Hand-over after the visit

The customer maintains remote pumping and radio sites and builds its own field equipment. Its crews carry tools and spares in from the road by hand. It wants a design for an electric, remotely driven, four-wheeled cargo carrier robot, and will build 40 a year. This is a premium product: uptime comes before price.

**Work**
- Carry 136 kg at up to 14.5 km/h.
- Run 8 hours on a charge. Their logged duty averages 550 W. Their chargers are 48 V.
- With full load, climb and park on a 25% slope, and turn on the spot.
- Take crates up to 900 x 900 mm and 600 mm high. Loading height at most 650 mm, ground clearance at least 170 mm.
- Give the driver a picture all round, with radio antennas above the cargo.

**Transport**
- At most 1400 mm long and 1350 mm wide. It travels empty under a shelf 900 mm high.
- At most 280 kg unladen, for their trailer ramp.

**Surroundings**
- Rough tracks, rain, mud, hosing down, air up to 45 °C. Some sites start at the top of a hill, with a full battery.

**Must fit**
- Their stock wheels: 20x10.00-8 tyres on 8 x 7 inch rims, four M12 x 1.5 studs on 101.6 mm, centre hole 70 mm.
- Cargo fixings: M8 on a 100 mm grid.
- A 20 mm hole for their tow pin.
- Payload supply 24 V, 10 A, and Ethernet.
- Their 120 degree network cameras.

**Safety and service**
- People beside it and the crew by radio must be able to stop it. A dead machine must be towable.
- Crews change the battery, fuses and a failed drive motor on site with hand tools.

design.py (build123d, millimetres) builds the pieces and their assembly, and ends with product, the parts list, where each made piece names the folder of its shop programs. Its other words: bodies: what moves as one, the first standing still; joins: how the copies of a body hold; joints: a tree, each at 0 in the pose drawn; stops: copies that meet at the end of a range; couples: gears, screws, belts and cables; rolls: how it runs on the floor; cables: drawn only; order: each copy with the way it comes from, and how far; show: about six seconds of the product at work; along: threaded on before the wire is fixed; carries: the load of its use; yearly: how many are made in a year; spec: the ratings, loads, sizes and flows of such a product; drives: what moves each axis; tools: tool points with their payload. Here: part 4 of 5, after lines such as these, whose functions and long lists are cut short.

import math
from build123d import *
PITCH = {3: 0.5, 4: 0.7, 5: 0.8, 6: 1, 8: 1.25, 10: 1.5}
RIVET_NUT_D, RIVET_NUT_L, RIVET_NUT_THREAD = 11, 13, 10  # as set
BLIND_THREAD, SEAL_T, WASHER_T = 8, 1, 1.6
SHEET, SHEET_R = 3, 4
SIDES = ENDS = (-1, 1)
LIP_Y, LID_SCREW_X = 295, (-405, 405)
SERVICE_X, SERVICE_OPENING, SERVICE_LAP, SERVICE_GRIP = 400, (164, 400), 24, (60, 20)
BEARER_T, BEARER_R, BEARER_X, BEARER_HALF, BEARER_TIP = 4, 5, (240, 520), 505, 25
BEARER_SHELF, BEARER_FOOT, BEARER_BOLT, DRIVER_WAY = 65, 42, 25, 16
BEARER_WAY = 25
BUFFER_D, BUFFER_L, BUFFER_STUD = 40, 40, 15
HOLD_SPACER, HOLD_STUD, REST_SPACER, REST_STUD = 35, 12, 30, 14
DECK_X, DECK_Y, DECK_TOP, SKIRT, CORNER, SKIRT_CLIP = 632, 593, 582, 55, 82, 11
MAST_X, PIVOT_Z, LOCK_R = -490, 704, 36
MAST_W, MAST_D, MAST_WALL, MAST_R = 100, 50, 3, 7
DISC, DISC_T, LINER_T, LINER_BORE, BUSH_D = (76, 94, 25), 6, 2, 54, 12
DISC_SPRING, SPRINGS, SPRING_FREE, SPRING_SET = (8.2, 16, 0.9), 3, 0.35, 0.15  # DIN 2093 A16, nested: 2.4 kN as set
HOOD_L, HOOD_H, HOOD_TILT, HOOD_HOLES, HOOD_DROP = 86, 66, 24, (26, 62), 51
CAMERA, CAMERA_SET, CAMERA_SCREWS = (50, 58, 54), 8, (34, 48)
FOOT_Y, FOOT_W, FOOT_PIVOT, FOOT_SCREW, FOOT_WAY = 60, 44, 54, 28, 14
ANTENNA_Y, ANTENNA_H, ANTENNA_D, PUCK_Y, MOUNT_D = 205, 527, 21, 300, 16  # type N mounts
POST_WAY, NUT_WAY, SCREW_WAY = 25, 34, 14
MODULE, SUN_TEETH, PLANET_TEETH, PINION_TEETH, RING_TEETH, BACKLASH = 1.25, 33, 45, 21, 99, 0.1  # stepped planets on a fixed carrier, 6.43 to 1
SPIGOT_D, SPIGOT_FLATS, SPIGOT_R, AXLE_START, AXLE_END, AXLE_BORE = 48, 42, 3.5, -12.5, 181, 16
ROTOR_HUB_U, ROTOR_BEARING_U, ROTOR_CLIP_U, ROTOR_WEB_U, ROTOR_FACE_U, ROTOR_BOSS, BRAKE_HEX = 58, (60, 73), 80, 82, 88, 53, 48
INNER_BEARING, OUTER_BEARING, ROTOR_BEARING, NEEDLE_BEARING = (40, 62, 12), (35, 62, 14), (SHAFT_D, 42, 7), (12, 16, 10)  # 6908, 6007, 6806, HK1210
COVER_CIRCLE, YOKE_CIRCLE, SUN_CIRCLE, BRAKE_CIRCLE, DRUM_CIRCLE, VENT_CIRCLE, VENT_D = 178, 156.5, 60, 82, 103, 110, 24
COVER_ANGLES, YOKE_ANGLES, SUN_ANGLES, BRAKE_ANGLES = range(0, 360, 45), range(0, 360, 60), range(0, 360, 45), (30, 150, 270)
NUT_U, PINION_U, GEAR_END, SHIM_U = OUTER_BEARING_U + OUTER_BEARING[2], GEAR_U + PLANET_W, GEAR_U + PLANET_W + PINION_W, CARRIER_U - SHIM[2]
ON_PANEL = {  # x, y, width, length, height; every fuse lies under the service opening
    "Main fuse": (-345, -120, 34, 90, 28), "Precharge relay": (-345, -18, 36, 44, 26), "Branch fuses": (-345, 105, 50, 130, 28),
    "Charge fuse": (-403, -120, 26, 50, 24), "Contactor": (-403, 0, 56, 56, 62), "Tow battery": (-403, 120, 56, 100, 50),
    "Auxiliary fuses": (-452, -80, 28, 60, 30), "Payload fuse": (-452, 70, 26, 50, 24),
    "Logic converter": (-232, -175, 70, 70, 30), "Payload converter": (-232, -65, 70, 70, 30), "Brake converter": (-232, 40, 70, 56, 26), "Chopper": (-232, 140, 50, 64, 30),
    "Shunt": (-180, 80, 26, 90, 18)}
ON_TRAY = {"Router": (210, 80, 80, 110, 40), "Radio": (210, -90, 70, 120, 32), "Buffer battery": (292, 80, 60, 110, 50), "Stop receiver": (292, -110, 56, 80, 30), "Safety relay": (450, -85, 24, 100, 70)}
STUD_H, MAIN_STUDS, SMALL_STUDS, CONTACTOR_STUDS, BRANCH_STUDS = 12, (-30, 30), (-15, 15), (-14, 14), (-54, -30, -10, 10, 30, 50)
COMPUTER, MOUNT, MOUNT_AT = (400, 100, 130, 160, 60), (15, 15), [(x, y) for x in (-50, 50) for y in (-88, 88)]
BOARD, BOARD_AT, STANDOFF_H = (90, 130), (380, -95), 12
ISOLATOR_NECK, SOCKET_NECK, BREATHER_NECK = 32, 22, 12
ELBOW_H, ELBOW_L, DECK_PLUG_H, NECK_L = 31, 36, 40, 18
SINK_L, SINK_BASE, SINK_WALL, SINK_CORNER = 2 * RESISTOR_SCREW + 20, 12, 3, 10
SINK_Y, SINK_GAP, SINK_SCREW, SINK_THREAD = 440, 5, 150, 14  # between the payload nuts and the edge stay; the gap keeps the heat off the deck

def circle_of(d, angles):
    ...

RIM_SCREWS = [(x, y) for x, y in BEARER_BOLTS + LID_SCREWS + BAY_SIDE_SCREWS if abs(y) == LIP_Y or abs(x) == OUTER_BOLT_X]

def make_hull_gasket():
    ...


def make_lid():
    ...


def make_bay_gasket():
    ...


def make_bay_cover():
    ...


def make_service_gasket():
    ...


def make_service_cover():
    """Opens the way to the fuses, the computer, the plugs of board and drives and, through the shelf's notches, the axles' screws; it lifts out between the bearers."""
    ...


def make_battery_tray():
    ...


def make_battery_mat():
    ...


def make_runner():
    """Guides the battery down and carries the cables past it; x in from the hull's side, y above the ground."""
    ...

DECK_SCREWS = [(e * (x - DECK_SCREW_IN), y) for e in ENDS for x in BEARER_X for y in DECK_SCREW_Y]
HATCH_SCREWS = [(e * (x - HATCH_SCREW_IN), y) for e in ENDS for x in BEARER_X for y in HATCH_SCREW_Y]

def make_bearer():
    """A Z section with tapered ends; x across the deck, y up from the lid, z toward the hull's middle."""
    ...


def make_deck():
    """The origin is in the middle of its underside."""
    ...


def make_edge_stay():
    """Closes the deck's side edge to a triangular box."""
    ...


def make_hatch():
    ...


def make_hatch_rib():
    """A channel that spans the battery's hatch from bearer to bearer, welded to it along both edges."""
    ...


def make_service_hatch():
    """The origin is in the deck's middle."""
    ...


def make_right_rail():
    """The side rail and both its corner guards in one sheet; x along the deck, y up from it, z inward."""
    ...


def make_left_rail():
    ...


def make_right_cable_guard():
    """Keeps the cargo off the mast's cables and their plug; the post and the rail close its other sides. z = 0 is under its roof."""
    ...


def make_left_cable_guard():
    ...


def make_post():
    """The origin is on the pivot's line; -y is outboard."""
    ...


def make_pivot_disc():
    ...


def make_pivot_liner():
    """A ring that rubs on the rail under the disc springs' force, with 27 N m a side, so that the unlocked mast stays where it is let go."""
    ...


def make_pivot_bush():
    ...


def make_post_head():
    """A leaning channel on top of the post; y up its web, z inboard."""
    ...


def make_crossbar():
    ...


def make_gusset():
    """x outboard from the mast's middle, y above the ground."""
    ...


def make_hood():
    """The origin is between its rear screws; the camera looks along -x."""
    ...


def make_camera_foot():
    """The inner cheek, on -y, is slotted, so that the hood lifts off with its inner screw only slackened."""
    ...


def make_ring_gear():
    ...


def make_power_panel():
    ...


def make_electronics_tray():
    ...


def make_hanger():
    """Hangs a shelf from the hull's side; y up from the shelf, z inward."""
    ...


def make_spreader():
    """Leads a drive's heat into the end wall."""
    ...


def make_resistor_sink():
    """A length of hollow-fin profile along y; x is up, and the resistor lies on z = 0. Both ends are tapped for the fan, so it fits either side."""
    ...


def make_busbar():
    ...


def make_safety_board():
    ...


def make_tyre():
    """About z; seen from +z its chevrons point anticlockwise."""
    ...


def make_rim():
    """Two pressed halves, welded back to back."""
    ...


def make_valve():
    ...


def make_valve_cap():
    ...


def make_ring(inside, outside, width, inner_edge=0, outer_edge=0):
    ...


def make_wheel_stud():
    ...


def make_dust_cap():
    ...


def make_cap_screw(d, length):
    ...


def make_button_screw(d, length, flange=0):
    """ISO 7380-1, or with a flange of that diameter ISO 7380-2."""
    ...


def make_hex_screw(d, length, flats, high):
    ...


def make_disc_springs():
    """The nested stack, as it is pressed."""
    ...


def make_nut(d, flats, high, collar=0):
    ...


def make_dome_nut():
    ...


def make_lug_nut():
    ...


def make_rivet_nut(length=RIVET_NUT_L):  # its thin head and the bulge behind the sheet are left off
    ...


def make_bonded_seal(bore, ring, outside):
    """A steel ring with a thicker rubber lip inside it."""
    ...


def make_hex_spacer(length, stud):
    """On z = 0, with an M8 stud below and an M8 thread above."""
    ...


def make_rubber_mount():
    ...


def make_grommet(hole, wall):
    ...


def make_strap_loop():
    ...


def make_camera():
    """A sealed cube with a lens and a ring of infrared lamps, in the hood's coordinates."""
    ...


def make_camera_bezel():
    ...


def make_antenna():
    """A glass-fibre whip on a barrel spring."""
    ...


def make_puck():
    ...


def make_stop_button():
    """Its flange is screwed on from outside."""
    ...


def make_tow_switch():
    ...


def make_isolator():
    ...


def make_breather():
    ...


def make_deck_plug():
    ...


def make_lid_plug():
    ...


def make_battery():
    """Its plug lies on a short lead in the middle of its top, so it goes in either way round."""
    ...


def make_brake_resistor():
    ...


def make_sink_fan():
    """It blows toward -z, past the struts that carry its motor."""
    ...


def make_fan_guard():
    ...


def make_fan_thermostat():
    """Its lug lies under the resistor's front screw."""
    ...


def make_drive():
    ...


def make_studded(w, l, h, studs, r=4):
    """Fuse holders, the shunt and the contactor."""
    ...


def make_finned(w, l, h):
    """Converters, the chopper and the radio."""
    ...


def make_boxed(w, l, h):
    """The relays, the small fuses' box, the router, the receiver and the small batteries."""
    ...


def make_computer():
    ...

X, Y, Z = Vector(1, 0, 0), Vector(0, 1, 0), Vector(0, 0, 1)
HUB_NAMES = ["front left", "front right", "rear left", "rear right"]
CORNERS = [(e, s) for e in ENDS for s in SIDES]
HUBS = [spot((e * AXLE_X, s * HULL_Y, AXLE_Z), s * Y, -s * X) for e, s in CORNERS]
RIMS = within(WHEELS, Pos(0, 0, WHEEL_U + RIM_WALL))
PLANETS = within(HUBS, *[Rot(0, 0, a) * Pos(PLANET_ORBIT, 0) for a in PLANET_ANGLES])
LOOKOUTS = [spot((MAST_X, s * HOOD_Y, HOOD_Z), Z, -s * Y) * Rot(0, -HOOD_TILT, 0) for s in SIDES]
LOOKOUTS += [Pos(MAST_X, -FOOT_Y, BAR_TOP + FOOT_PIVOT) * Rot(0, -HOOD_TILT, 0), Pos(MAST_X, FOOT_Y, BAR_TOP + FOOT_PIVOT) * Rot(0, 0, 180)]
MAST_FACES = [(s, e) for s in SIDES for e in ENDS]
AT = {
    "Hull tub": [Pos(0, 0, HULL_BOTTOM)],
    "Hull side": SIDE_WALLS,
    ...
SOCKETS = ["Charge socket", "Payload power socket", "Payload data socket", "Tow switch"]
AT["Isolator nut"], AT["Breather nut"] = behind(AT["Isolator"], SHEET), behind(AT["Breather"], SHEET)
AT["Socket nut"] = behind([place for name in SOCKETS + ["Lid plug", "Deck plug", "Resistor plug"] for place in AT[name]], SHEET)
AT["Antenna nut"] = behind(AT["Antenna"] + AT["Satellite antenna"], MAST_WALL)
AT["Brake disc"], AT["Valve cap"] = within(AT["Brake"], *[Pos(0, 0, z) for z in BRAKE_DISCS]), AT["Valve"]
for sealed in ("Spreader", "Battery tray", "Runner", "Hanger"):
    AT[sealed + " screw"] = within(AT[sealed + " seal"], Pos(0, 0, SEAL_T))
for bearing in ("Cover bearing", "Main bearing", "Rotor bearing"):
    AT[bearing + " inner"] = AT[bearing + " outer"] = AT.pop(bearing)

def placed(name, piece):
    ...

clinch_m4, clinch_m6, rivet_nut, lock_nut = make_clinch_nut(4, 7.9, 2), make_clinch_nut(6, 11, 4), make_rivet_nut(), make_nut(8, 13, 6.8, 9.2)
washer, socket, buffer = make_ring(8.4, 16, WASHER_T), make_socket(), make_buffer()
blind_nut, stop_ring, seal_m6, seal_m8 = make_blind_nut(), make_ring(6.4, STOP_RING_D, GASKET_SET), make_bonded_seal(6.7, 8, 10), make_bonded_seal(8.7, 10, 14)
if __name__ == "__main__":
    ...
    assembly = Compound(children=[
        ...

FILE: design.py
        *placed("Ring gear", make_ring_gear()),  # Ring gear
        *placed("Wheel stud", make_wheel_stud()),  # Wheel stud
        *placed("Cover screw", make_button_screw(4, 12)),  # Cover screw
        *placed("Hub washer", make_ring(17, 40, 4)),  # Hub washer
        *placed("Hub nut", make_nut(16, 24, 14.8, 19.6)),  # Hub nut
        *placed("Dust cap", make_dust_cap()),  # Dust cap
        *placed("Tyre", make_tyre()),  # Tyre
        *placed("Rim", make_rim()),  # Rim
        *placed("Valve", make_valve()),  # Valve
        *placed("Valve cap", make_valve_cap()),  # Valve cap
        *placed("Lug nut", make_lug_nut()),  # Lug nut
        *placed("Spreader", make_spreader()),  # Spreader
        *placed("Spreader seal", make_bonded_seal(8.7, 10, 18)),  # Spreader seal
        *placed("Spreader screw", make_cap_screw(8, 25)),  # Spreader screw
        *placed("Spreader nut", lock_nut),  # Spreader nut
        *placed("Drive", make_drive()),  # Drive
        *placed("Drive screw", make_cap_screw(5, 12)),  # Drive screw
        *placed("Isolator", make_isolator()),  # Isolator
        *placed("Isolator nut", make_nut(ISOLATOR_NECK, 41, 7)),  # Isolator nut
        *placed("Charge socket", socket),  # Charge socket
        *placed("Payload power socket", socket),  # Payload power socket
        *placed("Payload data socket", socket),  # Payload data socket
        *placed("Tow switch", make_tow_switch()),  # Tow switch
        *placed("Socket nut", make_nut(SOCKET_NECK, 27, 5)),  # Socket nut
        *placed("Breather", make_breather()),  # Breather
        *placed("Breather nut", make_nut(BREATHER_NECK, 17, 5)),  # Breather nut
        *placed("Brake resistor", make_brake_resistor()),  # Brake resistor
        *placed("Resistor screw", make_button_screw(6, 12)),  # Resistor screw
        *placed("Resistor sink", make_resistor_sink()),  # Resistor sink
        *placed("Sink spacer", make_ring(6.4, SINK_BASE, SINK_GAP)),  # Sink spacer
        *placed("Sink screw", make_button_screw(6, 20, 13.6)),  # Sink screw
        *placed("Sink fan", make_sink_fan()),  # Sink fan
        *placed("Fan guard", make_fan_guard()),  # Fan guard
        *placed("Fan screw", make_cap_screw(4, 35)),  # Fan screw
        *placed("Fan thermostat", make_fan_thermostat()),  # Fan thermostat
        *placed("Resistor plug", make_lid_plug()),  # Resistor plug
        *placed("Battery tray", make_battery_tray()),  # Battery tray
        *placed("Battery tray nut", clinch_m6),  # Battery tray nut
        *placed("Battery tray seal", seal_m6),  # Battery tray seal
        *placed("Battery tray screw", make_button_screw(6, 12, 13.6)),  # Battery tray screw
        *placed("Battery mat", make_battery_mat()),  # Battery mat
        *placed("Battery", make_battery()),  # Battery
        *placed("Runner", make_runner()),  # Runner
        *placed("Runner seal", seal_m6),  # Runner seal
        *placed("Runner screw", make_button_screw(6, 16, 13.6)),  # Runner screw
        *placed("Hanger", make_hanger()),  # Hanger
        *placed("Hanger wall nut", clinch_m6),  # Hanger wall nut
        *placed("Hanger foot nut", clinch_m6),  # Hanger foot nut
        *placed("Hanger seal", seal_m6),  # Hanger seal
        *placed("Hanger screw", make_button_screw(6, 12, 13.6)),  # Hanger screw
        *placed("Power panel", make_power_panel()),  # Power panel
        *placed("Panel screw", make_button_screw(6, 16, 13.6)),  # Panel screw
        *placed("Main fuse", make_studded(*ON_PANEL["Main fuse"][2:], [(0, y) for y in MAIN_STUDS])),  # Main fuse
        *placed("Shunt", make_studded(*ON_PANEL["Shunt"][2:], [(0, y) for y in MAIN_STUDS])),  # Shunt
        *placed("Contactor", make_studded(*ON_PANEL["Contactor"][2:], [(x, 0) for x in CONTACTOR_STUDS], 27)),  # Contactor
        *placed("Branch fuses", make_studded(*ON_PANEL["Branch fuses"][2:], [(0, y) for y in BRANCH_STUDS])),  # Branch fuses
        *placed("Precharge relay", make_boxed(*ON_PANEL["Precharge relay"][2:])),  # Precharge relay
        *placed("Chopper", make_finned(*ON_PANEL["Chopper"][2:])),  # Chopper
        *placed("Logic converter", make_finned(*ON_PANEL["Logic converter"][2:])),  # Logic converter
        *placed("Payload converter", make_finned(*ON_PANEL["Payload converter"][2:])),  # Payload converter
        *placed("Brake converter", make_finned(*ON_PANEL["Brake converter"][2:])),  # Brake converter
        *placed("Tow battery", make_boxed(*ON_PANEL["Tow battery"][2:])),  # Tow battery
        *placed("Payload fuse", make_studded(*ON_PANEL["Payload fuse"][2:], [(0, y) for y in SMALL_STUDS])),  # Payload fuse
        *placed("Charge fuse", make_studded(*ON_PANEL["Charge fuse"][2:], [(0, y) for y in SMALL_STUDS])),  # Charge fuse
        *placed("Auxiliary fuses", make_boxed(*ON_PANEL["Auxiliary fuses"][2:])),  # Auxiliary fuses
        *placed("Panel unit screw", make_button_screw(4, 12)),  # Panel unit screw
        *placed("Busbar", make_busbar()),  # Busbar
        *placed("Busbar screw", make_cap_screw(4, 16)),  # Busbar screw
        *placed("Cable lug", make_ring(6.4, 14, 3)),  # Cable lug
        *placed("Terminal screw", make_button_screw(6, 10)),  # Terminal screw
        *placed("Electronics tray", make_electronics_tray()),  # Electronics tray
        *placed("Tray screw", make_button_screw(6, 12)),  # Tray screw
        *placed("Tray nut", clinch_m4),  # Tray nut
        *placed("Router", make_boxed(*ON_TRAY["Router"][2:])),  # Router
        *placed("Radio", make_finned(*ON_TRAY["Radio"][2:])),  # Radio
        *placed("Buffer battery", make_boxed(*ON_TRAY["Buffer battery"][2:])),  # Buffer battery
        *placed("Stop receiver", make_boxed(*ON_TRAY["Stop receiver"][2:])),  # Stop receiver
        *placed("Safety relay", make_boxed(*ON_TRAY["Safety relay"][2:])),  # Safety relay
        *placed("Tray unit screw", make_button_screw(4, 10)),  # Tray unit screw
        *placed("Rubber mount", make_rubber_mount()),  # Rubber mount
        *placed("Computer", make_computer()),  # Computer
        *placed("Computer screw", make_button_screw(4, 8)),  # Computer screw
        *placed("Standoff", make_ring(3, 4.2, STANDOFF_H)),  # Standoff
        *placed("Safety board", make_safety_board()),  # Safety board
        *placed("Board screw", make_button_screw(3, 6)),  # Board screw
        *placed("Hull gasket", make_hull_gasket()),  # Hull gasket
        *placed("Lid stop ring", stop_ring),  # Lid stop ring
        *placed("Lid", make_lid()),  # Lid
        *placed("Lid nut", blind_nut),  # Lid nut
        *placed("Lid screw", make_button_screw(6, 16, 13.6)),  # Lid screw
        *placed("Lid plug", make_lid_plug()),  # Lid plug
        *placed("Bay gasket", make_bay_gasket()),  # Bay gasket
        *placed("Bay cover", make_bay_cover()),  # Bay cover
        *placed("Bay stop ring", stop_ring),  # Bay stop ring
        *placed("Bay side screw", make_button_screw(6, 20, 13.6)),  # Bay side screw
        *placed("Bay end screw", make_button_screw(6, 16, 13.6)),  # Bay end screw
        *placed("Hold down spacer", make_hex_spacer(HOLD_SPACER, HOLD_STUD)),  # Hold down spacer
        *placed("Hold down", buffer),  # Hold down
        *placed("Hold down seal", seal_m8),  # Hold down seal
        *placed("Hold down nut", make_dome_nut()),  # Hold down nut
        *placed("Service gasket", make_service_gasket()),  # Service gasket
        *placed("Service stop ring", stop_ring),  # Service stop ring
        *placed("Service cover", make_service_cover()),  # Service cover
        *placed("Service screw", make_button_screw(6, 16, 13.6)),  # Service screw
        *placed("Bearer", make_bearer()),  # Bearer
        *placed("Bearer screw", make_button_screw(6, 20, 13.6)),  # Bearer screw
        *placed("Bearer lid screw", make_button_screw(6, 14, 13.6)),  # Bearer lid screw
        *placed("Bearer nut", clinch_m6),  # Bearer nut
        *placed("Bearer grommet", make_grommet(BEARER_WAY, BEARER_T)),  # Bearer grommet
        *placed("Deck", make_deck()),  # Deck
        *placed("Edge stay", make_edge_stay()),  # Edge stay
        *placed("Deck nut", rivet_nut),  # Deck nut
        *placed("Deck screw", make_button_screw(6, 12, 13.6)),  # Deck screw
        *placed("Hatch", make_hatch()),  # Hatch
        *placed("Hatch rib", make_hatch_rib()),  # Hatch rib
        *placed("Service hatch", make_service_hatch()),  # Service hatch
        *placed("Hatch nut", rivet_nut),  # Hatch nut
        *placed("Hatch screw", make_button_screw(6, 12, 13.6)),  # Hatch screw
        *placed("Strap loop", make_strap_loop()),  # Strap loop
        *placed("Loop nut", clinch_m4),  # Loop nut
        *placed("Loop screw", make_button_screw(4, 10)),  # Loop screw
        *placed("Deck plug", make_deck_plug()),  # Deck plug
        *placed("Left cable guard", make_left_cable_guard()),  # Left cable guard
        *placed("Right cable guard", make_right_cable_guard()),  # Right cable guard
        *placed("Cable guard screw", make_button_screw(8, 20, 17.8)),  # Cable guard screw
        *placed("Rest washer", washer),  # Rest washer
        *placed("Rest spacer", make_hex_spacer(REST_SPACER, REST_STUD)),  # Rest spacer
        *placed("Mast rest", buffer),  # Mast rest
        *placed("Left rail", make_left_rail()),  # Left rail
        *placed("Right rail", make_right_rail()),  # Right rail
        *placed("Rail screw", make_button_screw(8, 20, 17.8)),  # Rail screw
        *placed("Post", make_post()),  # Post
        *placed("Pivot disc", make_pivot_disc()),  # Pivot disc
        *placed("Pivot liner", make_pivot_liner()),  # Pivot liner
        *placed("Post head", make_post_head()),  # Post head
        *placed("Post nut", rivet_nut),  # Post nut
        *placed("Post screw", make_button_screw(8, 16, 17.8)),  # Post screw
        *placed("Pivot nut", make_rivet_nut(RIVET_NUT_L + DISC_T)),  # Pivot nut
        *placed("Pivot bush", make_pivot_bush()),  # Pivot bush
        *placed("Pivot washer", washer),  # Pivot washer
        *placed("Pivot screw", make_cap_screw(8, 35)),  # Pivot screw
        *placed("Spring seat", washer),  # Spring seat
        *placed("Pivot spring", make_disc_springs()),  # Pivot spring
        *placed("Pivot lock nut", lock_nut),  # Pivot lock nut
        *placed("Lock washer", washer),  # Lock washer
        *placed("Lock screw", make_cap_screw(8, 30)),  # Lock screw
        *placed("Grommet", make_grommet(POST_WAY, MAST_WALL)),  # Grommet
        *placed("Crossbar", make_crossbar()),  # Crossbar
        *placed("Gusset", make_gusset()),  # Gusset
        *placed("Gusset nut", rivet_nut),  # Gusset nut
        *placed("Gusset screw", make_button_screw(8, 20, 17.8)),  # Gusset screw
        *placed("Hood", make_hood()),  # Hood
        *placed("Camera", make_camera()),  # Camera
        *placed("Camera bezel", make_camera_bezel()),  # Camera bezel
        *placed("Camera screw", make_button_screw(4, 8)),  # Camera screw
        *placed("Camera foot", make_camera_foot()),  # Camera foot
        *placed("Tilt nut", rivet_nut),  # Tilt nut
        *placed("Tilt screw", make_button_screw(8, 16, 17.8)),  # Tilt screw
        *placed("Inner tilt screw", make_hex_screw(8, 16, 13, 5.3)),  # Inner tilt screw
        *placed("Foot nut", clinch_m6),  # Foot nut
        *placed("Foot screw", make_cap_screw(6, 12)),  # Foot screw
        *placed("Foot grommet", make_grommet(FOOT_WAY, SHEET + MAST_WALL)),  # Foot grommet
        *placed("Antenna", make_antenna()),  # Antenna
        *placed("Satellite antenna", make_puck()),  # Satellite antenna
        *placed("Antenna nut", make_nut(16, 24, 8)),  # Antenna nut
        *placed("Stop button", make_stop_button()),  # Stop button
        *placed("Button nut", rivet_nut),  # Button nut
        *placed("Button screw", make_button_screw(8, 20, 17.8)),  # Button screw
    ])

# ---------------------------------------------------------------- parts list

STEEL, STRONG_STEEL, GEAR_STEEL, EPDM = "mild steel S235", "structural steel S355", "case-hardening steel 16MnCr5", "rubber EPDM"
ALLOY_STEEL = "alloy steel 42CrMo4"  # bought quenched and tempered (+QT, yield 650 MPa) and cut so
SPONGE = "foam"  # closed-cell EPDM sponge
SHEET_ALLOY, BAR_ALLOY, TUBE_ALLOY = "aluminium 5052-H32", "aluminium 6061-T6", "aluminium 6063-T6"
HULL_GREY, RAIL_GREY, MAST_BLACK, DECK_GREEN = "#4b463e paint", "#4f4940 paint", "#2e2b29 paint", "#56663c paint"
ZINC, CASE_BLACK, BLACK = "zinc steel", "#2a2a2c paint", "black plastic"
WHEEL_NAME = "wheel: bar-lug tyre 20x10.00-8 on a steel rim 8 x 7, 4 on 101.6, with valve"
CAMERA_NAME = "infrared network camera, 120 degrees, PoE 4 W, IP69"
MAIN_BEARING_NAME, COVER_BEARING_NAME, ROTOR_BEARING_NAME = (f"ball bearing {kind}-2RS C3, {d} x {outside} x {wide}" for kind, (d, outside, wide) in
                                                             ((6007, OUTER_BEARING), (6908, INNER_BEARING), (6806, ROTOR_BEARING)))
BRAKE_NAME = "spring-applied twin-disc brake 24 V 18 W, 18 N m"

def made(name, material, finish, **more):
    return {"folder": name.lower().replace(" ", "_"), "material": material, "finish": finish, **more}


def bought(name, finish=None, grams=None, **more):
    return {"bought": name, **({"finish": finish} if finish else {}), **({"grams": grams} if grams else {}), **more}


def male(d, z0, z1, pitch=None, at=(0, 0)):
    return {"male": True, "d": d, "pitch": pitch or PITCH[d], "from": [*at, z0], "to": [*at, z1]}


def female(*sizes, **more):
    return {**male(*sizes, **more), "male": False}


def flanged(d, length):
    return bought(f"flanged button screw ISO 7380-2 M{d}x{length}, stainless", "stainless steel", round(d * d * (length + d) / 170), threads=[male(d, 0, -length)])


def panel_nut(d, high):
    return bought(f"panel nut M{d}x1.5", "brass", round(d / 3), threads=[female(d, 0, high, 1.5)])


def necked(name, grams, finish=BLACK):
    return bought(name, finish, grams, threads=[male(SOCKET_NECK, 0, 1 - NECK_L, 1.5)])


def hex_spacer(length, stud):
    return bought(f"hexagon spacer M8 x {length}, male and female", ZINC, length + 4, threads=[male(8, 0, -stud), female(8, length, length - BUFFER_STUD - 2)])


RIVET_NUT = bought("knurled thin-head rivet nut M8", ZINC, 5, threads=[female(8, RIVET_NUT_THREAD - RIVET_NUT_L, -RIVET_NUT_L)])
BLIND_NUT = bought("blind self-clinching nut M6", ZINC, 3, threads=[female(6, -0.9, BLIND_THREAD)])
BUFFER = bought("rubber buffer 40 x 40 with M8 stud", "black rubber", 75, material="rubber NR", threads=[male(8, 0, -BUFFER_STUD)])
STOP_RING = bought("aluminium spacer ring 6.4 x 12 x 2.5", "aluminium", 0.6)
SEAL_M6, SEAL_M8 = (bought(f"bonded seal M{d}", ZINC, 0.5, material="rubber NBR") for d in (6, 8))  # the screw clamps its steel ring; only the lip is rubber
GROMMET = bought("grommet for a 25 mm hole", "black rubber", 2, material="rubber EPDM")

# Screws without a lock nut go in with threadlocker; those of covers, hatches and mast locks, which come out in the field, have a reusable nylon patch.
# The bearings' outer rings, the planets, the seal sleeves and the partitions go in with retaining compound. The gear room behind the partition is greased for life.
# Tightening: hub nut 120 N m, axle screws (10.9) 35 N m; the pivot's lock nut until the mast stays level. The leads are potted in the axle's bore.
PIECES = {
    "Hull tub": made("Hull tub", STEEL, HULL_GREY),
    "Hull side": made("Hull side", STEEL, HULL_GREY),
    "Cross member": made("Cross member", STEEL, HULL_GREY),
    "Axle tie": made("Axle tie", STEEL, HULL_GREY),
    "Ear": made("Ear", STEEL, HULL_GREY),
    "Carry tube": made("Carry tube", STEEL, HULL_GREY),
    "Rim nut": BLIND_NUT,
    "Cross nut": bought("CLINCH M6"),
    "Hitch": made("Hitch", STEEL, HULL_GREY),
    "Hitch backing": made("Hitch backing", STEEL, HULL_GREY),
    "Hitch screw": bought("ISO4762 M8x16", "stainless steel"),
    "Axle plate": made("Axle plate", STRONG_STEEL, HULL_GREY),
    "Axle seal": bought("ORING 53x3"),
    "Axle cap": made("Axle cap", ALLOY_STEEL, "blackened steel"),
    "Axle screw": bought("ISO4762 M8x30"),
    "Axle": made("Axle", ALLOY_STEEL, "blackened steel", threads=[male(16, AXLE_END, NUT_U + 3, 2)]),
    "Seal sleeve": made("Seal sleeve", "stainless steel 420", "stainless steel"),
    "Cover": made("Cover", BAR_ALLOY, CASE_BLACK),
    "Lip seal": bought("radial shaft seal with dust lip 50 x 65 x 8", "black rubber", 16, material="rubber NBR"),
    "Cover seal": bought("ORING 167x2"),
    "Cover bearing inner": bought(COVER_BEARING_NAME, "steel", 40),
    "Cover bearing outer": bought(COVER_BEARING_NAME, "steel", 72),
    "Main bearing inner": bought(MAIN_BEARING_NAME, "steel", 55),
    "Main bearing outer": bought(MAIN_BEARING_NAME, "steel", 100),
    "Encoder ring": bought("magnetic pole ring 74 x 80 x 10, 128 poles", "blackened steel", 40),
    "Encoder head": bought("magnetic encoder read head 5 V", BLACK, 4),
    "Encoder screw": bought("ISO7380 M3x8"),
    "Key": bought("parallel key DIN 6885 AB 10 x 8 x 20", "steel", 12),
    "Stator carrier": made("Stator carrier", BAR_ALLOY, "aluminium"),
    "Stator": bought("frameless outer-rotor motor 48 V 1450 W, stator 144 x 34 with thermistor", "copper", 1900),
    "Hall board": made("Hall board", "FR4", "green plastic"),
    "Hall screw": bought("ISO7380 M3x6"),
    "Brake": bought(BRAKE_NAME, "blackened steel", 860, threads=[female(4, 0, 9, at=p) for p in circle_of(BRAKE_CIRCLE, BRAKE_ANGLES)]),
    "Brake disc": bought(BRAKE_NAME, "#6b5a48 plastic", 25),
    "Brake screw": bought("ISO4762 M4x12"),
    "Stator clip": bought("circlip DIN 471 38 x 1.75", "blackened steel", 6),
    "Rotor hub": made("Rotor hub", BAR_ALLOY, "aluminium"),
    "Rotor": bought("frameless outer-rotor motor 48 V 1450 W, magnet rotor 162", "steel", 1480, threads=[female(3, ROTOR_WEB_U + 2, ROTOR_WEB_U - 6, at=p) for p in circle_of(YOKE_CIRCLE, YOKE_ANGLES)]),
    "Rotor screw": bought("ISO7380 M3x10"),
    "Rotor bearing inner": bought(ROTOR_BEARING_NAME, "steel", 9),
    "Rotor bearing outer": bought(ROTOR_BEARING_NAME, "steel", 17),
    "Bearing spacer": made("Bearing spacer", "steel C45", "steel"),
    "Rotor clip": bought("circlip DIN 471 30 x 1.5", "blackened steel", 3),
    "Sun": made("Sun", GEAR_STEEL, "steel"),
    "Sun coupling": made("Sun coupling", ALLOY_STEEL, "steel"),
    "Coupling screw": bought("ISO7380 M4x10"),
    "Sun shim": bought("hardened shim ring DIN 988 30 x 42 x 1", "steel", 5),
    "Partition": made("Partition", BAR_ALLOY, "aluminium"),
    "Gear seal": bought("radial shaft seal 45 x 52 x 4", "black rubber", 3, material="rubber NBR"),
    "Planet carrier": made("Planet carrier", "steel C45", "steel"),
    "Planet pin": made("Planet pin", GEAR_STEEL, "steel"),
    "Planet": made("Planet", GEAR_STEEL, "steel"),
    "Planet pinion": made("Planet pinion", GEAR_STEEL, "steel"),
    "Planet bearing": bought("drawn cup needle bearing HK1210, 12 x 16 x 10", "steel", 5),
    "Planet shim": bought("hardened shim ring DIN 988 12 x 18 x 1", "steel", 1),
    "Planet clip": bought("circlip DIN 471 12 x 1", "blackened steel", 1, flexible=True),
    "Shell": made("Shell", "aluminium A356", CASE_BLACK),  # the foundry delivers it in temper T6
    "Ring gear": made("Ring gear", ALLOY_STEEL, "steel"),
    "Wheel stud": bought("knurled wheel stud M12x1.5 x 35", ZINC, 41, threads=[male(12, 35, 11, 1.5)]),
    "Cover screw": bought("ISO7380 M4x12", "stainless steel"),
    "Hub washer": bought("hardened washer 17 x 40 x 4, 300 HV", ZINC, 32),
    "Hub nut": bought("ISO7040 M16"),
    "Dust cap": bought("hub dust cap 54", "#8a7555 paint", 66),
    "Tyre": bought(WHEEL_NAME, "#3b3631 rubber", 5600, material="rubber NR"),
    "Rim": bought(WHEEL_NAME, "#b39868 paint", 2600, material="steel"),
    "Valve": bought(WHEEL_NAME, "black rubber", 8, material="rubber EPDM", threads=[male(7.7, 31, 24, 0.8)]),  # ISO 4570 8V1
    "Valve cap": bought(WHEEL_NAME, "#b5412c plastic", 1, threads=[female(7.7, 24, 32, 0.8)]),
    "Lug nut": bought("closed lug nut M12x1.5, 35 long", "chrome", 48, threads=[female(12, 0, 24, 1.5)]),
    "Spreader": made("Spreader", BAR_ALLOY, "aluminium"),
    "Spreader seal": bought("bonded sealing washer M8 x 18", "stainless steel", 1, material="rubber NBR"),
    "Spreader screw": bought("ISO4762 M8x25", "stainless steel"),
    "Spreader nut": bought("ISO7040 M8"),
    "Drive": bought("brushless motor drive 48 V, 35 A rated, 80 A peak, supply current limit, CAN and safe torque off", CASE_BLACK, 650),
    "Drive screw": bought("ISO4762 M5x12"),
    "Isolator": bought("battery isolator switch 48 V 275 A", "#b02820 plastic", 180, threads=[male(ISOLATOR_NECK, 0, -25, 1.5)]),
    "Isolator nut": panel_nut(ISOLATOR_NECK, 7),
    "Charge socket": necked("capped charge socket 48 V 40 A, IP67", 45),
    "Payload power socket": necked("capped payload socket 24 V 10 A, IP67", 45),
    "Payload data socket": necked("capped Ethernet socket, IP67", 40),
    "Tow switch": necked("key switch 22 mm, three-pole changeover 24 V 10 A, IP67", 60),
    "Socket nut": panel_nut(SOCKET_NECK, 5),
    "Breather": bought("membrane vent M12x1.5", BLACK, 4, threads=[male(BREATHER_NECK, 0, -11, 1.5)]),
    "Breather nut": panel_nut(BREATHER_NECK, 5),
    "Battery tray": made("Battery tray", SHEET_ALLOY, HULL_GREY),
    "Battery tray nut": bought("CLINCH M6"),
    "Battery tray seal": SEAL_M6,
    "Battery tray screw": flanged(6, 12),
    "Battery mat": made("Battery mat", EPDM, "black rubber"),
    "Battery": bought("LiFePO4 battery 48 V 100 Ah with BMS protection and CAN, thermistors and SB175 plug", "#25282c plastic", 42000),
    "Runner": made("Runner", "acetal (POM)", "white plastic"),
    "Runner seal": SEAL_M6,
    "Runner screw": flanged(6, 16),
    "Hanger": made("Hanger", SHEET_ALLOY, "aluminium"),
    "Hanger wall nut": bought("CLINCH M6"),
    "Hanger foot nut": bought("CLINCH M6"),
    "Hanger seal": SEAL_M6,
    "Hanger screw": flanged(6, 12),
    "Power panel": made("Power panel", "phenolic laminate", "#6a4026 plastic"),
    "Panel screw": flanged(6, 16),
    "Main fuse": bought("ANL fuse 150 A 80 V in its holder", BLACK, 130),
    "Shunt": bought("current shunt 200 A with CAN monitor", "brass", 150),
    "Contactor": bought("sealed contactor 48 V 250 A with mirror contact, coil 24 V 5 W", BLACK, 430),
    "Branch fuses": bought("fuse block 58 V with five MIDI fuses 40 A", BLACK, 220),
    "Precharge relay": bought("precharge relay with 47 ohm resistor, coil 24 V", BLACK, 60),
    "Chopper": bought("brake chopper 56 V 40 A for outside resistors", "#c9a23a paint", 180),
    "Logic converter": bought("potted converter 48 V to 12 V 10 A", "aluminium", 280),
    "Payload converter": bought("potted converter 48 V to 24 V 15 A", "aluminium", 300),
    "Brake converter": bought("potted converter 48 V to 24 V 5 A", "aluminium", 160),
    "Tow battery": bought("LiFePO4 battery 24 V 3 Ah with charger, protection and thermistor", BLACK, 620),
    "Payload fuse": bought("bolt-down fuse 10 A 32 V in its holder", BLACK, 45),
    "Charge fuse": bought("MIDI fuse 50 A 58 V in its holder", BLACK, 45),
    "Auxiliary fuses": bought("covered fuse box 58 V with blade fuses 2, 3, 5, 5 and 10 A", BLACK, 60),
    "Panel unit screw": bought("ISO7380 M4x12"),
    "Busbar": made("Busbar", "copper", "copper"),
    "Busbar screw": bought("ISO4762 M4x16"),
    "Cable lug": bought("ring lug M6", "copper", 3),
    "Terminal screw": bought("ISO7380 M6x10"),
    "Electronics tray": made("Electronics tray", SHEET_ALLOY, "aluminium"),
    "Tray screw": bought("ISO7380 M6x12"),
    "Tray nut": bought("CLINCH M4"),
    "Router": bought("cellular and WLAN router with 8-port PoE switch, 12 V 25 W", "#2c4a70 paint", 450),
    "Radio": bought("mesh radio with satellite position receiver, 12 V 15 W", "#4a5240 paint", 380),
    "Buffer battery": bought("DC buffer 12 V 4 Ah LiFePO4 with protection and thermistor", BLACK, 560),
    "Stop receiver": bought("radio emergency stop receiver 24 V 3 W with two safety contacts", "#d8b020 plastic", 180),
    "Safety relay": bought("two-channel safety relay 24 V 6 A with cross-fault detection and feedback loop", "#d8b020 plastic", 190),
    "Tray unit screw": bought("ISO7380 M4x10"),
    "Rubber mount": bought("rubber-metal mount 15 x 15 M4", "black rubber", 7, threads=[male(4, 0, -7), female(4, MOUNT[1], MOUNT[1] - 7)]),
    "Computer": bought("fanless navigation computer with inertial unit, 12 V 40 W", CASE_BLACK, 1400),
    "Computer screw": bought("ISO7380 M4x8"),
    "Standoff": bought("STANDOFF M3x12"),
    "Safety board": made("Safety board", "FR4", "green plastic"),
    "Board screw": bought("ISO7380 M3x6"),
    "Hull gasket": made("Hull gasket", SPONGE, "black rubber"),
    "Lid stop ring": STOP_RING,
    "Lid": made("Lid", SHEET_ALLOY, HULL_GREY),
    "Lid nut": BLIND_NUT,
    "Lid screw": flanged(6, 16),
    "Lid plug": necked("bulkhead socket with keyed elbow plug, 20 pins and 2 coax, IP67", 70),
    "Bay gasket": made("Bay gasket", SPONGE, "black rubber"),
    "Bay cover": made("Bay cover", SHEET_ALLOY, HULL_GREY),
    "Bay stop ring": STOP_RING,
    "Bay side screw": flanged(6, 20),
    "Bay end screw": flanged(6, 16),
    "Hold down spacer": hex_spacer(HOLD_SPACER, HOLD_STUD),
    "Hold down": BUFFER,
    "Hold down seal": SEAL_M8,
    "Hold down nut": bought("DIN1587 M8", "stainless steel"),
    "Service gasket": made("Service gasket", SPONGE, "black rubber"),
    "Service stop ring": STOP_RING,
    "Service cover": made("Service cover", SHEET_ALLOY, HULL_GREY),
    "Service screw": flanged(6, 16),
    "Bearer": made("Bearer", SHEET_ALLOY, HULL_GREY),
    "Bearer screw": flanged(6, 20),
    "Bearer lid screw": flanged(6, 14),
    "Bearer nut": bought("CLINCH M6"),
    "Bearer grommet": GROMMET,
    "Deck": made("Deck", SHEET_ALLOY, DECK_GREEN),
    "Edge stay": made("Edge stay", SHEET_ALLOY, DECK_GREEN),
    "Deck nut": RIVET_NUT,
    "Deck screw": flanged(6, 12),
    "Hatch": made("Hatch", SHEET_ALLOY, DECK_GREEN),
    "Hatch rib": made("Hatch rib", SHEET_ALLOY, DECK_GREEN),
    "Service hatch": made("Service hatch", SHEET_ALLOY, DECK_GREEN),
    "Hatch nut": RIVET_NUT,
    "Hatch screw": flanged(6, 12),
    "Strap loop": bought("footman loop for 25 mm webbing", "blackened steel", 25),
    "Loop nut": bought("CLINCH M4"),
    "Loop screw": bought("ISO7380 M4x10", "stainless steel"),
    "Deck plug": necked("bulkhead socket with keyed plug moulded onto the sleeved harness, 20 pins and 2 coax, IP67", 65),
    "Left cable guard": made("Left cable guard", SHEET_ALLOY, RAIL_GREY),
    "Right cable guard": made("Right cable guard", SHEET_ALLOY, RAIL_GREY),
    "Cable guard screw": flanged(8, 20),
    "Rest washer": bought("ISO7089 M8"),
    "Rest spacer": hex_spacer(REST_SPACER, REST_STUD),
    "Mast rest": BUFFER,
    "Left rail": made("Left rail", SHEET_ALLOY, RAIL_GREY),
    "Right rail": made("Right rail", SHEET_ALLOY, RAIL_GREY),
    "Rail screw": flanged(8, 20),
    "Post": made("Post", TUBE_ALLOY, MAST_BLACK),
    "Pivot disc": made("Pivot disc", SHEET_ALLOY, MAST_BLACK),
    "Pivot liner": made("Pivot liner", "phenolic laminate", "#6a4026 plastic"),
    "Post head": made("Post head", SHEET_ALLOY, MAST_BLACK),
    "Post nut": RIVET_NUT,
    "Post screw": flanged(8, 16),
    "Pivot nut": bought("knurled thin-head rivet nut M8, long grip", ZINC, 8, threads=[female(8, RIVET_NUT_THREAD - RIVET_NUT_L - DISC_T, -RIVET_NUT_L - DISC_T)]),
    "Pivot bush": made("Pivot bush", "phosphor bronze", "bronze"),
    "Pivot washer": bought("ISO7089 M8"),
    "Pivot screw": bought("ISO4762 M8x35", "stainless steel"),
    "Spring seat": bought("ISO7089 M8"),
    "Pivot spring": bought(f"three nested disc springs DIN 2093 A16, stainless, {SPRINGS * DISC_SPRING[2] + SPRING_FREE:.2f} high when free", "stainless steel", 3),
    "Pivot lock nut": bought("ISO7040 M8"),
    "Lock washer": bought("ISO7089 M8"),
    "Lock screw": bought("ISO4762 M8x30", "stainless steel"),
    "Grommet": GROMMET,
    "Crossbar": made("Crossbar", TUBE_ALLOY, MAST_BLACK),
    "Gusset": made("Gusset", SHEET_ALLOY, MAST_BLACK),
    "Gusset nut": RIVET_NUT,
    "Gusset screw": flanged(8, 20),
    "Hood": made("Hood", SHEET_ALLOY, MAST_BLACK),
    "Camera": bought(CAMERA_NAME, BLACK, 210, threads=[female(4, HOOD_DROP - SHEET, HOOD_DROP - SHEET - 7, at=(a - HOOD_HOLES[1], 0)) for a in CAMERA_SCREWS]),
    "Camera bezel": bought(CAMERA_NAME, "chrome", 10),
    "Camera screw": bought("ISO7380 M4x8", "blackened steel"),  # blackened stainless
    "Camera foot": made("Camera foot", SHEET_ALLOY, MAST_BLACK),
    "Tilt nut": RIVET_NUT,
    "Tilt screw": flanged(8, 16),
    "Inner tilt screw": bought("ISO4017 M8x16", "stainless steel"),
    "Foot nut": bought("CLINCH M6"),
    "Foot screw": bought("ISO4762 M6x12", "stainless steel"),
    "Foot grommet": bought("grommet for a 14 mm hole", "black rubber", 1, material="rubber EPDM"),
    "Antenna": bought("whip antenna with spring base, type N mount", "#c49a58 paint", 420, threads=[male(MOUNT_D, 0, -13, 1.5)]),
    "Satellite antenna": bought("GNSS antenna, through-hole mount", BLACK, 70, threads=[male(MOUNT_D, 0, -13, 1.5)]),
    "Antenna nut": bought("ISO4035 M16x1.5"),
    "Stop button": bought("latching emergency stop button with flange, gasket and plug, two break contacts, 24 V 6 A, IP67", "#c0201a plastic", 75),
    "Button nut": RIVET_NUT,
    "Button screw": flanged(8, 20),
    "Brake resistor": bought("aluminium-housed brake resistor 3.3 ohm 500 W with thermal switch (opens at 150 C), IP67, on heat paste", "aluminium", 900),
    "Resistor screw": bought("ISO7380 M6x12", "stainless steel"),
    "Resistor sink": made("Resistor sink", TUBE_ALLOY, "black anodised"),
    "Sink spacer": bought("stainless spacer ring 6.4 x 12 x 5", "stainless steel", 3),
    "Sink screw": flanged(6, 20),
    "Sink fan": bought("fan 60 x 25, 48 V 8 W, 80 m3/h, 300 Pa, aluminium frame, IP68", CASE_BLACK, 120),
    "Fan guard": bought("stainless finger guard, 60 mm", "blackened steel", 12),
    "Fan screw": bought("ISO4762 M4x35", "stainless steel"),
    "Fan thermostat": bought("sealed bimetal thermostat with ring lug M6, closes at 70 C, 60 V 1 A", BLACK, 5),
    "Resistor plug": necked("bulkhead socket with keyed elbow plug, 2 pins of 25 A and 4 of 3 A, IP67", 70),
}


def every(*names):
    return [f"{name}-{k + 1}" for name in names for k in range(len(AT[name]))]


def share(k, parts, *names):
    """The k-th of so many equal shares of each piece's copies."""
    return [copy for name in names for n in [len(AT[name]) // parts] for copy in every(name)[k * n:k * n + n]]


def place_of(copy):
    name, _, number = copy.rpartition("-")
    return AT[name][int(number) - 1]


def axis_of(place):
    return Vector([round(v, 6) + 0 for v in place.z_axis.direction])


# ---------------------------------------------------------------- joins


def joined(copies, hosts, how):
    """Joins the copies in equal shares to their hosts."""
    return [[copy, hosts[k * len(hosts) // len(copies)], how] for k, copy in enumerate(copies)]


def each(name, host, how):
    return joined(every(name), every(host), how)


RIM_NUT_HOSTS = ["Hull tub-1" if abs(y) < LIP_Y else f"Hull side-{1 + (y > 0)}" for x, y in RIM_SCREWS]
BEARER_NUT_HOSTS = [f"Bearer-{1 + 2 * (x > 0) + (abs(x) > BEARER_X[0])}" for x, y in DECK_SCREWS + HATCH_SCREWS]
GUSSET_NUT_HOSTS = [host for s, e in MAST_FACES for n in [1 + (s > 0)] for host in [f"Post-{n}"] * 2 + [f"Post head-{n}"] + [f"Hood-{n}"] * 2 + ["Crossbar-1"] * 2]
hosted = lambda name, hosts, host: [copy for copy, h in zip(every(name), hosts) if h == host]

JOINS = [
    # MIG fillets on the steel hull, TIG on the aluminium deck and posts
    *each("Hull side", "Hull tub", "weld"), *each("Cross member", "Hull tub", "weld"), *each("Ear", "Hull tub", "weld"), *each("Ear", "Carry tube", "weld"),
    *[[member, side, "weld"] for member in every("Cross member", "Axle tie") for side in every("Hull side")],
    *each("Axle tie", "Hull tub", "weld"), *each("Hitch backing", "Hull tub", "weld"),
    *each("Axle plate", "Hull tub", "weld"), *each("Axle plate", "Cross member", "weld"), *each("Axle plate", "Axle tie", "weld"), *joined(every("Axle plate"), every("Hull side") * 2, "weld"),
    *each("Edge stay", "Deck", "weld"), *each("Hatch rib", "Hatch", "weld"), *each("Pivot disc", "Post", "weld"), *each("Post head", "Post", "weld"),
    # clinch nuts and rivet nuts; the undercut into which a clinch nut forces the sheet is left off
    *joined(every("Rim nut"), RIM_NUT_HOSTS, "press"), *joined(every("Bearer nut"), BEARER_NUT_HOSTS, "press"), *each("Cross nut", "Cross member", "press"),
    *each("Battery tray nut", "Battery tray", "press"), *each("Hanger wall nut", "Hanger", "press"), *each("Hanger foot nut", "Hanger", "press"),
    *each("Tray nut", "Electronics tray", "press"), *each("Standoff", "Electronics tray", "press"), *each("Lid nut", "Lid", "press"), *each("Loop nut", "Deck", "press"),
    *each("Foot nut", "Camera foot", "press"), *each("Deck nut", "Deck", "crimp"), *each("Hatch nut", "Service hatch", "crimp"), *each("Pivot nut", "Post", "crimp"),
    *each("Post nut", "Post", "crimp"), *each("Button nut", "Crossbar", "crimp"), *joined(every("Gusset nut"), GUSSET_NUT_HOSTS, "crimp"), *joined(every("Tilt nut"), every("Hood")[2:], "crimp"),
    # self-adhesive gaskets and mat, the bonded liners and the grommets
    *[["Hull gasket-1", host, "glue"] for host in every("Hull tub", "Hull side")], *each("Bay gasket", "Lid", "glue"), *each("Service gasket", "Lid", "glue"),
    *each("Battery mat", "Battery tray", "glue"), *each("Pivot liner", "Pivot disc", "glue"),
    *each("Grommet", "Post", "snap"), *each("Foot grommet", "Crossbar", "snap"), *joined(every("Bearer grommet"), ["Bearer-2"], "snap"),
    # hub motors
    *each("Cover bearing outer", "Cover", "press"), *each("Main bearing outer", "Shell", "press"), *each("Rotor bearing outer", "Rotor hub", "press"),
    *each("Seal sleeve", "Axle", "press"), *each("Lip seal", "Cover", "press"), *each("Encoder ring", "Cover", "glue"),
    *each("Stator carrier", "Axle", "press"), *each("Stator", "Stator carrier", "press"), *each("Partition", "Shell", "press"), *each("Gear seal", "Partition", "press"),
    *each("Planet pin", "Planet carrier", "press"), *each("Planet", "Planet pinion", "press"), *each("Planet bearing", "Planet pinion", "press"),
    *each("Stator clip", "Axle", "snap"), *each("Rotor clip", "Axle", "snap"), *each("Planet clip", "Planet pin", "snap"),
    *each("Ring gear", "Shell", "press"), *each("Wheel stud", "Shell", "press"), *each("Dust cap", "Shell", "press"),
    *each("Valve", "Rim", "press"),  # a snap-in valve; its groove is left off
]

# ---------------------------------------------------------------- bodies and axes

WHEEL_PIECES = ["Shell", "Cover", "Lip seal", "Cover seal", "Cover bearing outer", "Main bearing outer", "Encoder ring", "Ring gear", "Partition", "Gear seal", "Cover screw", "Wheel stud",
                "Dust cap", "Rim", "Tyre", "Valve", "Valve cap", "Lug nut"]
ROTOR_PIECES = ["Rotor hub", "Rotor", "Rotor screw", "Rotor bearing outer", "Sun coupling", "Coupling screw", "Sun", "Brake disc"]
MAST_PIECES = ["Post", "Pivot disc", "Pivot liner", "Post head", "Post nut", "Post screw", "Pivot nut", "Pivot bush", "Pivot washer", "Pivot screw", "Spring seat", "Pivot spring", "Pivot lock nut",
               "Grommet", "Crossbar", "Gusset", "Gusset nut", "Gusset screw", "Hood", "Camera", "Camera bezel", "Camera screw", "Camera foot", "Tilt nut", "Tilt screw", "Inner tilt screw",
               "Foot nut", "Foot screw", "Foot grommet", "Antenna", "Satellite antenna", "Antenna nut", "Stop button", "Button nut", "Button screw"]
LOCK_NAMES = [f"{side} {level} lock" for side in ("left", "right") for level in ("lower", "upper")]
UNSCREWED = 28 * 360
RATED, PEAK, TOP_SPEED = 84, 185, 14.5e6 / 3600  # N m at the wheel: 14 and 31 at the motor, times 6.43, less 7%; mm a second

BODIES, JOINTS, COUPLES = {"chassis": ["Hull tub-1"], "mast": every(*MAST_PIECES)}, [], []


def hinge(name, copies, place):
    BODIES[name] = copies
    JOINTS.append({"name": name, "type": "hinge", "on": "chassis", "moves": name, "at": place.position, "axis": -Y})


for k, hub in enumerate(HUB_NAMES):
    hinge(f"{hub} wheel", share(k, 4, *WHEEL_PIECES), RIMS[k])
    for n in range(3):
        hinge(f"{hub} planet {n + 1}", share(3 * k + n, 12, "Planet", "Planet pinion", "Planet bearing"), PLANETS[3 * k + n] * Pos(0, 0, PINION_U))
        COUPLES.append({"follows": f"{hub} planet {n + 1}", "drive": f"{hub} wheel", "ratio": RING_TEETH / PINION_TEETH, "between": [f"Planet pinion-{3 * k + n + 1}", f"Ring gear-{k + 1}"]})
    hinge(f"{hub} rotor", share(k, 4, *ROTOR_PIECES), HUBS[k] * Pos(0, 0, ROTOR_CLIP_U))
    COUPLES.append({"follows": f"{hub} rotor", "drive": f"{hub} planet 1", "ratio": -PLANET_TEETH / SUN_TEETH, "between": [f"Sun-{k + 1}", f"Planet-{3 * k + 1}"]})
JOINTS.append({"name": "mast fold", "type": "hinge", "on": "chassis", "moves": "mast", "at": [MAST_X, 0, PIVOT_Z], "axis": Y, "range": [-16, 90],
               "after": {name: UNSCREWED for name in LOCK_NAMES}, "holds_by": ["Lock screw-1", "Left rail-1"]})
for k, name in enumerate(LOCK_NAMES):
    BODIES[name] = share(k, 4, "Lock screw", "Lock washer")
    JOINTS.append({"name": name, "type": "screw", "on": "mast", "moves": name, "at": AT["Lock screw"][k].position, "axis": axis_of(AT["Lock screw"][k]),
                   "pitch": PITCH[8], "range": [0, UNSCREWED], "comes_out": True})

# ---------------------------------------------------------------- order of assembly


def put(copies, way=None, travel=0):
    return [{"put": copies, **({"from": way, "travel": travel} if way else {})}]


def steer(copies, *moves):
    return [{"put": copies, "path": list(moves)}]


def fit(copies, travel=30):
    """Copies that come in along their own z, or from under it if travel is negative: a step for each direction."""
    ways = {}
    for copy in copies:
        ways.setdefault(tuple(axis_of(place_of(copy)) * math.copysign(1, travel)), []).append(copy)
    return [step for way, some in ways.items() for step in put(some, way, abs(travel))]


def aside(name, steps, *moves):
    """Builds a group on the bench and brings it in."""
    return [{"group": name, "steps": steps}] + steer(["@" + name], *moves)


def hub_motor(k):
    """The gears are built into the shell on the bench; every bearing is pressed in by its outer ring, and slides onto its journal."""
    out, of = axis_of(HUBS[k]), lambda *names: share(k, 4, *names)
    rings = lambda bearing, n=k, parts=4: share(n, parts, bearing + " inner", bearing + " outer")
    name = HUB_NAMES[k]
    cover = put(of("Cover")) + put(of("Lip seal"), -out, 20) + put(rings("Cover bearing"), out, 30) + put(of("Encoder ring"), out, 30) + put(of("Cover seal"), out, 30)
    stator = (put(of("Stator carrier")) + put(of("Stator"), -out, 70) + put(of("Brake", "Brake disc"), out, 50) + fit(of("Brake screw"), 45)
              + put(of("Hall board", "Encoder head"), -out, 20) + fit(of("Hall screw", "Encoder screw")))
    rotor = (put(of("Rotor hub")) + put(of("Rotor"), -out, 60) + fit(of("Rotor screw")) + put(rings("Rotor bearing", 2 * k, 8), out, 40) + put(of("Bearing spacer"), out, 40)
             + put(rings("Rotor bearing", 2 * k + 1, 8), out, 40))
    carrier = put(of("Planet carrier")) + put(of("Planet pin"), -out, 45) + put(of("Sun shim"), -out, 30)
    for n in range(3 * k, 3 * k + 3):
        inner, outer = share(n, 12, "Planet bearing")
        planet = put([f"Planet pinion-{n + 1}"]) + put([f"Planet-{n + 1}"], -out, 20) + put([inner], -out, 20) + put([outer], out, 20)
        carrier += aside(f"planet {n + 1}", planet, -out * 40)
    carrier += put(of("Planet shim"), -out, 20) + put(of("Planet clip"), -out, 20)
    shell = (put(of("Shell")) + put(of("Wheel stud"), -out, 175) + put(rings("Main bearing"), -out, 150) + put(of("Ring gear"), -out, 120) + aside(f"{name} carrier", carrier, -out * 150)
             + put(of("Sun"), -out, 110) + aside(f"{name} partition", put(of("Partition")) + put(of("Gear seal"), out, 20), -out * 100))
    return (put(of("Axle")) + put(of("Seal sleeve"), out, 180) + aside(f"{name} cover", cover, out * 190) + fit(of("Key")) + aside(f"{name} stator", stator, out * 180)
            + put(of("Stator clip"), out, 140) + aside(f"{name} rotor group", rotor, out * 170) + put(of("Rotor clip"), out, 120) + put(of("Sun coupling"), out, 120)
            + fit(of("Coupling screw"), 110) + aside(f"{name} shell", shell, out * 180) + fit(of("Cover screw"), 60)
            + put(of("Hub washer"), out, 40) + put(of("Hub nut"), out, 40) + put(of("Dust cap"), out, 40) + put(of("Axle seal"), -out, 20))


def with_nuts(host, nuts, travel=20):
    return put([host]) + fit(nuts, travel)


def hood(n, nuts):
    return with_nuts(f"Hood-{n + 1}", nuts) + put(share(n, 4, "Camera", "Camera bezel"), -axis_of(LOOKOUTS[n]), 80) + fit(share(n, 4, "Camera screw"))


def mast():
    nuts = lambda host: hosted("Gusset nut", GUSSET_NUT_HOSTS, host)
    steps = with_nuts("Crossbar-1", nuts("Crossbar-1") + every("Button nut")) + put(every("Antenna", "Satellite antenna"), Z, 30) + fit(every("Antenna nut"), 60)
    steps += fit(every("Stop button"), 50) + fit(every("Button screw"))
    for n in range(2):
        foot = with_nuts(f"Camera foot-{n + 1}", share(n, 2, "Foot nut", "Foot grommet"), 80)
        lookout = hood(n + 2, share(n, 2, "Tilt nut")) + aside(f"camera foot {n + 1}", foot, -Z * 80) + fit(share(n, 2, "Tilt screw", "Inner tilt screw"))
        steps += aside(f"middle camera {n + 1}", lookout, Z * 130) + fit(share(n, 2, "Foot screw"), 70)
    steps += [step for n, (s, e) in enumerate(MAST_FACES) for step in put([f"Gusset-{n + 1}"], e * X, 30)]
    screws = lambda *hosts: [copy for host in hosts for copy in hosted("Gusset screw", GUSSET_NUT_HOSTS, host)]
    steps += fit(screws("Crossbar-1"))
    for n, s in enumerate(SIDES):
        post, head = f"Post-{n + 1}", f"Post head-{n + 1}"
        weldment = (put([post]) + fit([f"Pivot disc-{n + 1}"]) + put([head], Z, 30) + fit(nuts(post) + nuts(head) + share(n, 2, "Pivot nut", "Post nut")) + fit(share(n, 2, "Post screw"))
                    + fit([f"Pivot liner-{n + 1}", f"Grommet-{n + 1}"]))
        steps += aside(f"post {n + 1}", weldment, s * Y * 120) + aside(f"corner camera {n + 1}", hood(n, nuts(f"Hood-{n + 1}")), axis_of(LOOKOUTS[n]) * 120)
        steps += fit(screws(post, head, f"Hood-{n + 1}"))
    return steps


def hull():
    lift = Z * 350
    nuts = lambda host: hosted("Rim nut", RIM_NUT_HOSTS, host)
    steps = put(["Hull tub-1"])
    for e, some in zip(ENDS, (nuts("Hull tub-1")[:3], nuts("Hull tub-1")[3:])):
        steps += steer(some, -Z * 15, -e * X * 50, Z * 60)
    steps += put(every("Axle tie"), Z, 320) + steer(every("Hitch backing"), (Z - X) * 60, lift)
    for n in range(2):
        member = put([f"Cross member-{n + 1}"]) + steer(share(n, 2, "Cross nut"), -Z * 15, -ENDS[n] * X * 50)
        steps += aside(f"cross member {n + 1}", member, Z * 320)
    for side, s in zip(every("Hull side"), SIDES):
        steps += aside(side.lower(), put([side]) + steer(nuts(side), -Z * 15, -s * Y * 40), s * Y * 60)
    steps += [step for k, (e, s) in enumerate(CORNERS) for step in steer([f"Axle plate-{k + 1}"], -s * Y * 40, lift) + put([f"Ear-{k + 1}"], e * X, 30)] + fit(every("Carry tube"), 1000)
    return steps + put(["Hitch-1"], X - Z, 60) + fit(every("Hitch screw"), 30)


def equipment():
    lift, steps = Z * 350, []
    for k, (e, s) in enumerate(CORNERS):
        of = lambda *names: share(k, 4, *names)
        steps += aside(f"{HUB_NAMES[k]} hub motor", hub_motor(k), s * Y * 80)
        steps += steer(of("Axle cap"), -s * Y * 40, lift) + fit(of("Axle screw"), 40)
        drive = put(of("Spreader")) + fit(of("Drive")) + fit(of("Drive screw"), 50)
        steps += aside(f"{HUB_NAMES[k]} drive", drive, -e * X * 45, -s * Y * 40, lift) + fit(of("Spreader seal")) + fit(of("Spreader screw"), 40)
        steps += steer(of("Spreader nut"), -e * X * 90, -s * Y * 40, lift)
    steps += fit(every("Isolator", "Breather", *SOCKETS), 70) + steer(every("Isolator nut", "Breather nut"), X * 70, lift) + steer(every("Socket nut")[:len(SOCKETS)], X * 70, lift)
    tray = with_nuts("Battery tray-1", every("Battery tray nut")) + put(["Battery mat-1"], Z, 50)
    steps += aside("battery tray", tray, lift) + fit(every("Battery tray seal")) + fit(every("Battery tray screw"))
    steps += [step for n, s in enumerate(SIDES) for step in steer([f"Runner-{n + 1}"], -s * Y * 60, lift)] + fit(every("Runner seal")) + fit(every("Runner screw"))
    for k, (e, s) in enumerate(CORNERS):
        steps += aside(f"hanger {k + 1}", with_nuts(f"Hanger-{k + 1}", share(k, 4, "Hanger wall nut", "Hanger foot nut")), -s * Y * 45, lift) + fit([f"Hanger seal-{k + 1}"]) + fit([f"Hanger screw-{k + 1}"])
    panel = (put(["Power panel-1"]) + put(every(*ON_PANEL, "Busbar"), Z, 30) + fit(every("Panel unit screw", "Busbar screw"), 80) + fit(every("Cable lug"), 80) + fit(every("Terminal screw"), 80))
    shelf = (with_nuts("Electronics tray-1", every("Tray nut")) + fit(every("Standoff"), -20) + put(every(*ON_TRAY, "Rubber mount", "Safety board"), Z, 30) + put(["Computer-1"], Z, 60)
             + fit(every("Tray unit screw", "Computer screw", "Board screw"), 90))
    return steps + aside("power panel", panel, lift) + aside("electronics tray", shelf, lift) + fit(every("Panel screw", "Tray screw"), 200)


def cooled_resistor(n):
    """It goes in under the skirt, and comes out that way with the wheels on."""
    of = lambda *names: share(n, 2, *names)
    unit = put(of("Resistor sink")) + [step for name in ("Brake resistor", "Fan thermostat", "Resistor screw", "Sink fan", "Fan guard", "Fan screw", "Sink spacer") for step in fit(of(name), 50)]
    return aside(f"cooled resistor {n + 1}", unit, -Z * SKIRT, SIDES[n] * Y * 200) + fit(of("Sink screw"))

def topside():
    """The battery and the service covers go in through the finished deck, as they do in the field."""
    plug_nuts = lambda first: fit(every("Socket nut")[len(SOCKETS) + first:][:2], 40)
    lid = with_nuts("Lid-1", every("Lid nut")) + fit(every("Lid plug", "Resistor plug")) + plug_nuts(0) + plug_nuts(4)
    steps = put(["Hull gasket-1"], Z, 30) + fit(every("Lid stop ring")) + aside("lid", lid, Z * 60) + fit(every("Lid screw"))
    for bearer in every("Bearer"):
        steps += aside(bearer.lower(), with_nuts(bearer, hosted("Bearer nut", BEARER_NUT_HOSTS, bearer)), Z * 100)
    deck = put(["Deck-1"]) + fit(every("Edge stay"), 60) + fit(every("Deck nut", "Loop nut")) + fit(every("Strap loop", "Deck plug")) + fit(every("Loop screw")) + plug_nuts(2)
    steps += fit(every("Bearer grommet")) + fit(every("Bearer screw", "Bearer lid screw"), 100) + aside("deck", deck, Z * 100) + fit(every("Deck screw"))
    steps += cooled_resistor(0) + cooled_resistor(1)
    steps += put(every("Left rail", "Right rail"), Z, 200) + fit(every("Rail screw"), 200) + [step for name in ("Rest washer", "Rest spacer", "Mast rest") for step in fit(every(name), 130)]
    steps += aside("mast", mast(), Z * 200) + fit(every("Pivot bush")) + fit(every("Pivot washer", "Lock washer")) + fit(every("Pivot screw", "Lock screw"), 40)
    steps += [step for name in ("Spring seat", "Pivot spring", "Pivot lock nut") for n, s in enumerate(SIDES) for step in steer([f"{name}-{n + 1}"], -s * Y * 100, X * 120, Z * 200)]
    steps += put(every("Left cable guard", "Right cable guard"), Z, 200) + fit(every("Cable guard screw"), 200)
    for n, e in enumerate(ENDS):
        out = Z * 12, e * X * ((sum(BEARER_X) - BEARER_SHELF) / 2 - SERVICE_X), Z * 120
        steps += steer([f"Service gasket-{n + 1}"], *out) + fit(share(n, 2, "Service stop ring"), 100) + steer([f"Service cover-{n + 1}"], *out) + fit(share(n, 2, "Service screw"), 100)
        steps += aside(f"service hatch {n + 1}", with_nuts(f"Service hatch-{n + 1}", share(n, 2, "Hatch nut")), Z * 30)
    cover = put(["Bay cover-1"]) + fit(every("Hold down spacer")) + fit(every("Hold down", "Hold down seal")) + fit(every("Hold down nut"))
    steps += put(["Battery-1"], Z, 400) + put(["Bay gasket-1"], Z, 100) + fit(every("Bay stop ring"), 100) + aside("bay cover", cover, Z * 170) + fit(every("Bay side screw", "Bay end screw"), 100)
    return steps + aside("hatch", put(["Hatch-1"]) + fit(every("Hatch rib"), -30), Z * 60) + fit(every("Hatch screw"))


def wheels():
    return [step for k in range(4) for step in put(share(k, 4, "Rim", "Tyre", "Valve", "Valve cap"), axis_of(HUBS[k]), 200) + fit(share(k, 4, "Lug nut"), 130)]


# ---------------------------------------------------------------- cables

RED, RETURN, PHASE, SIGNAL = "red plastic", "black plastic", "orange plastic", "grey plastic"
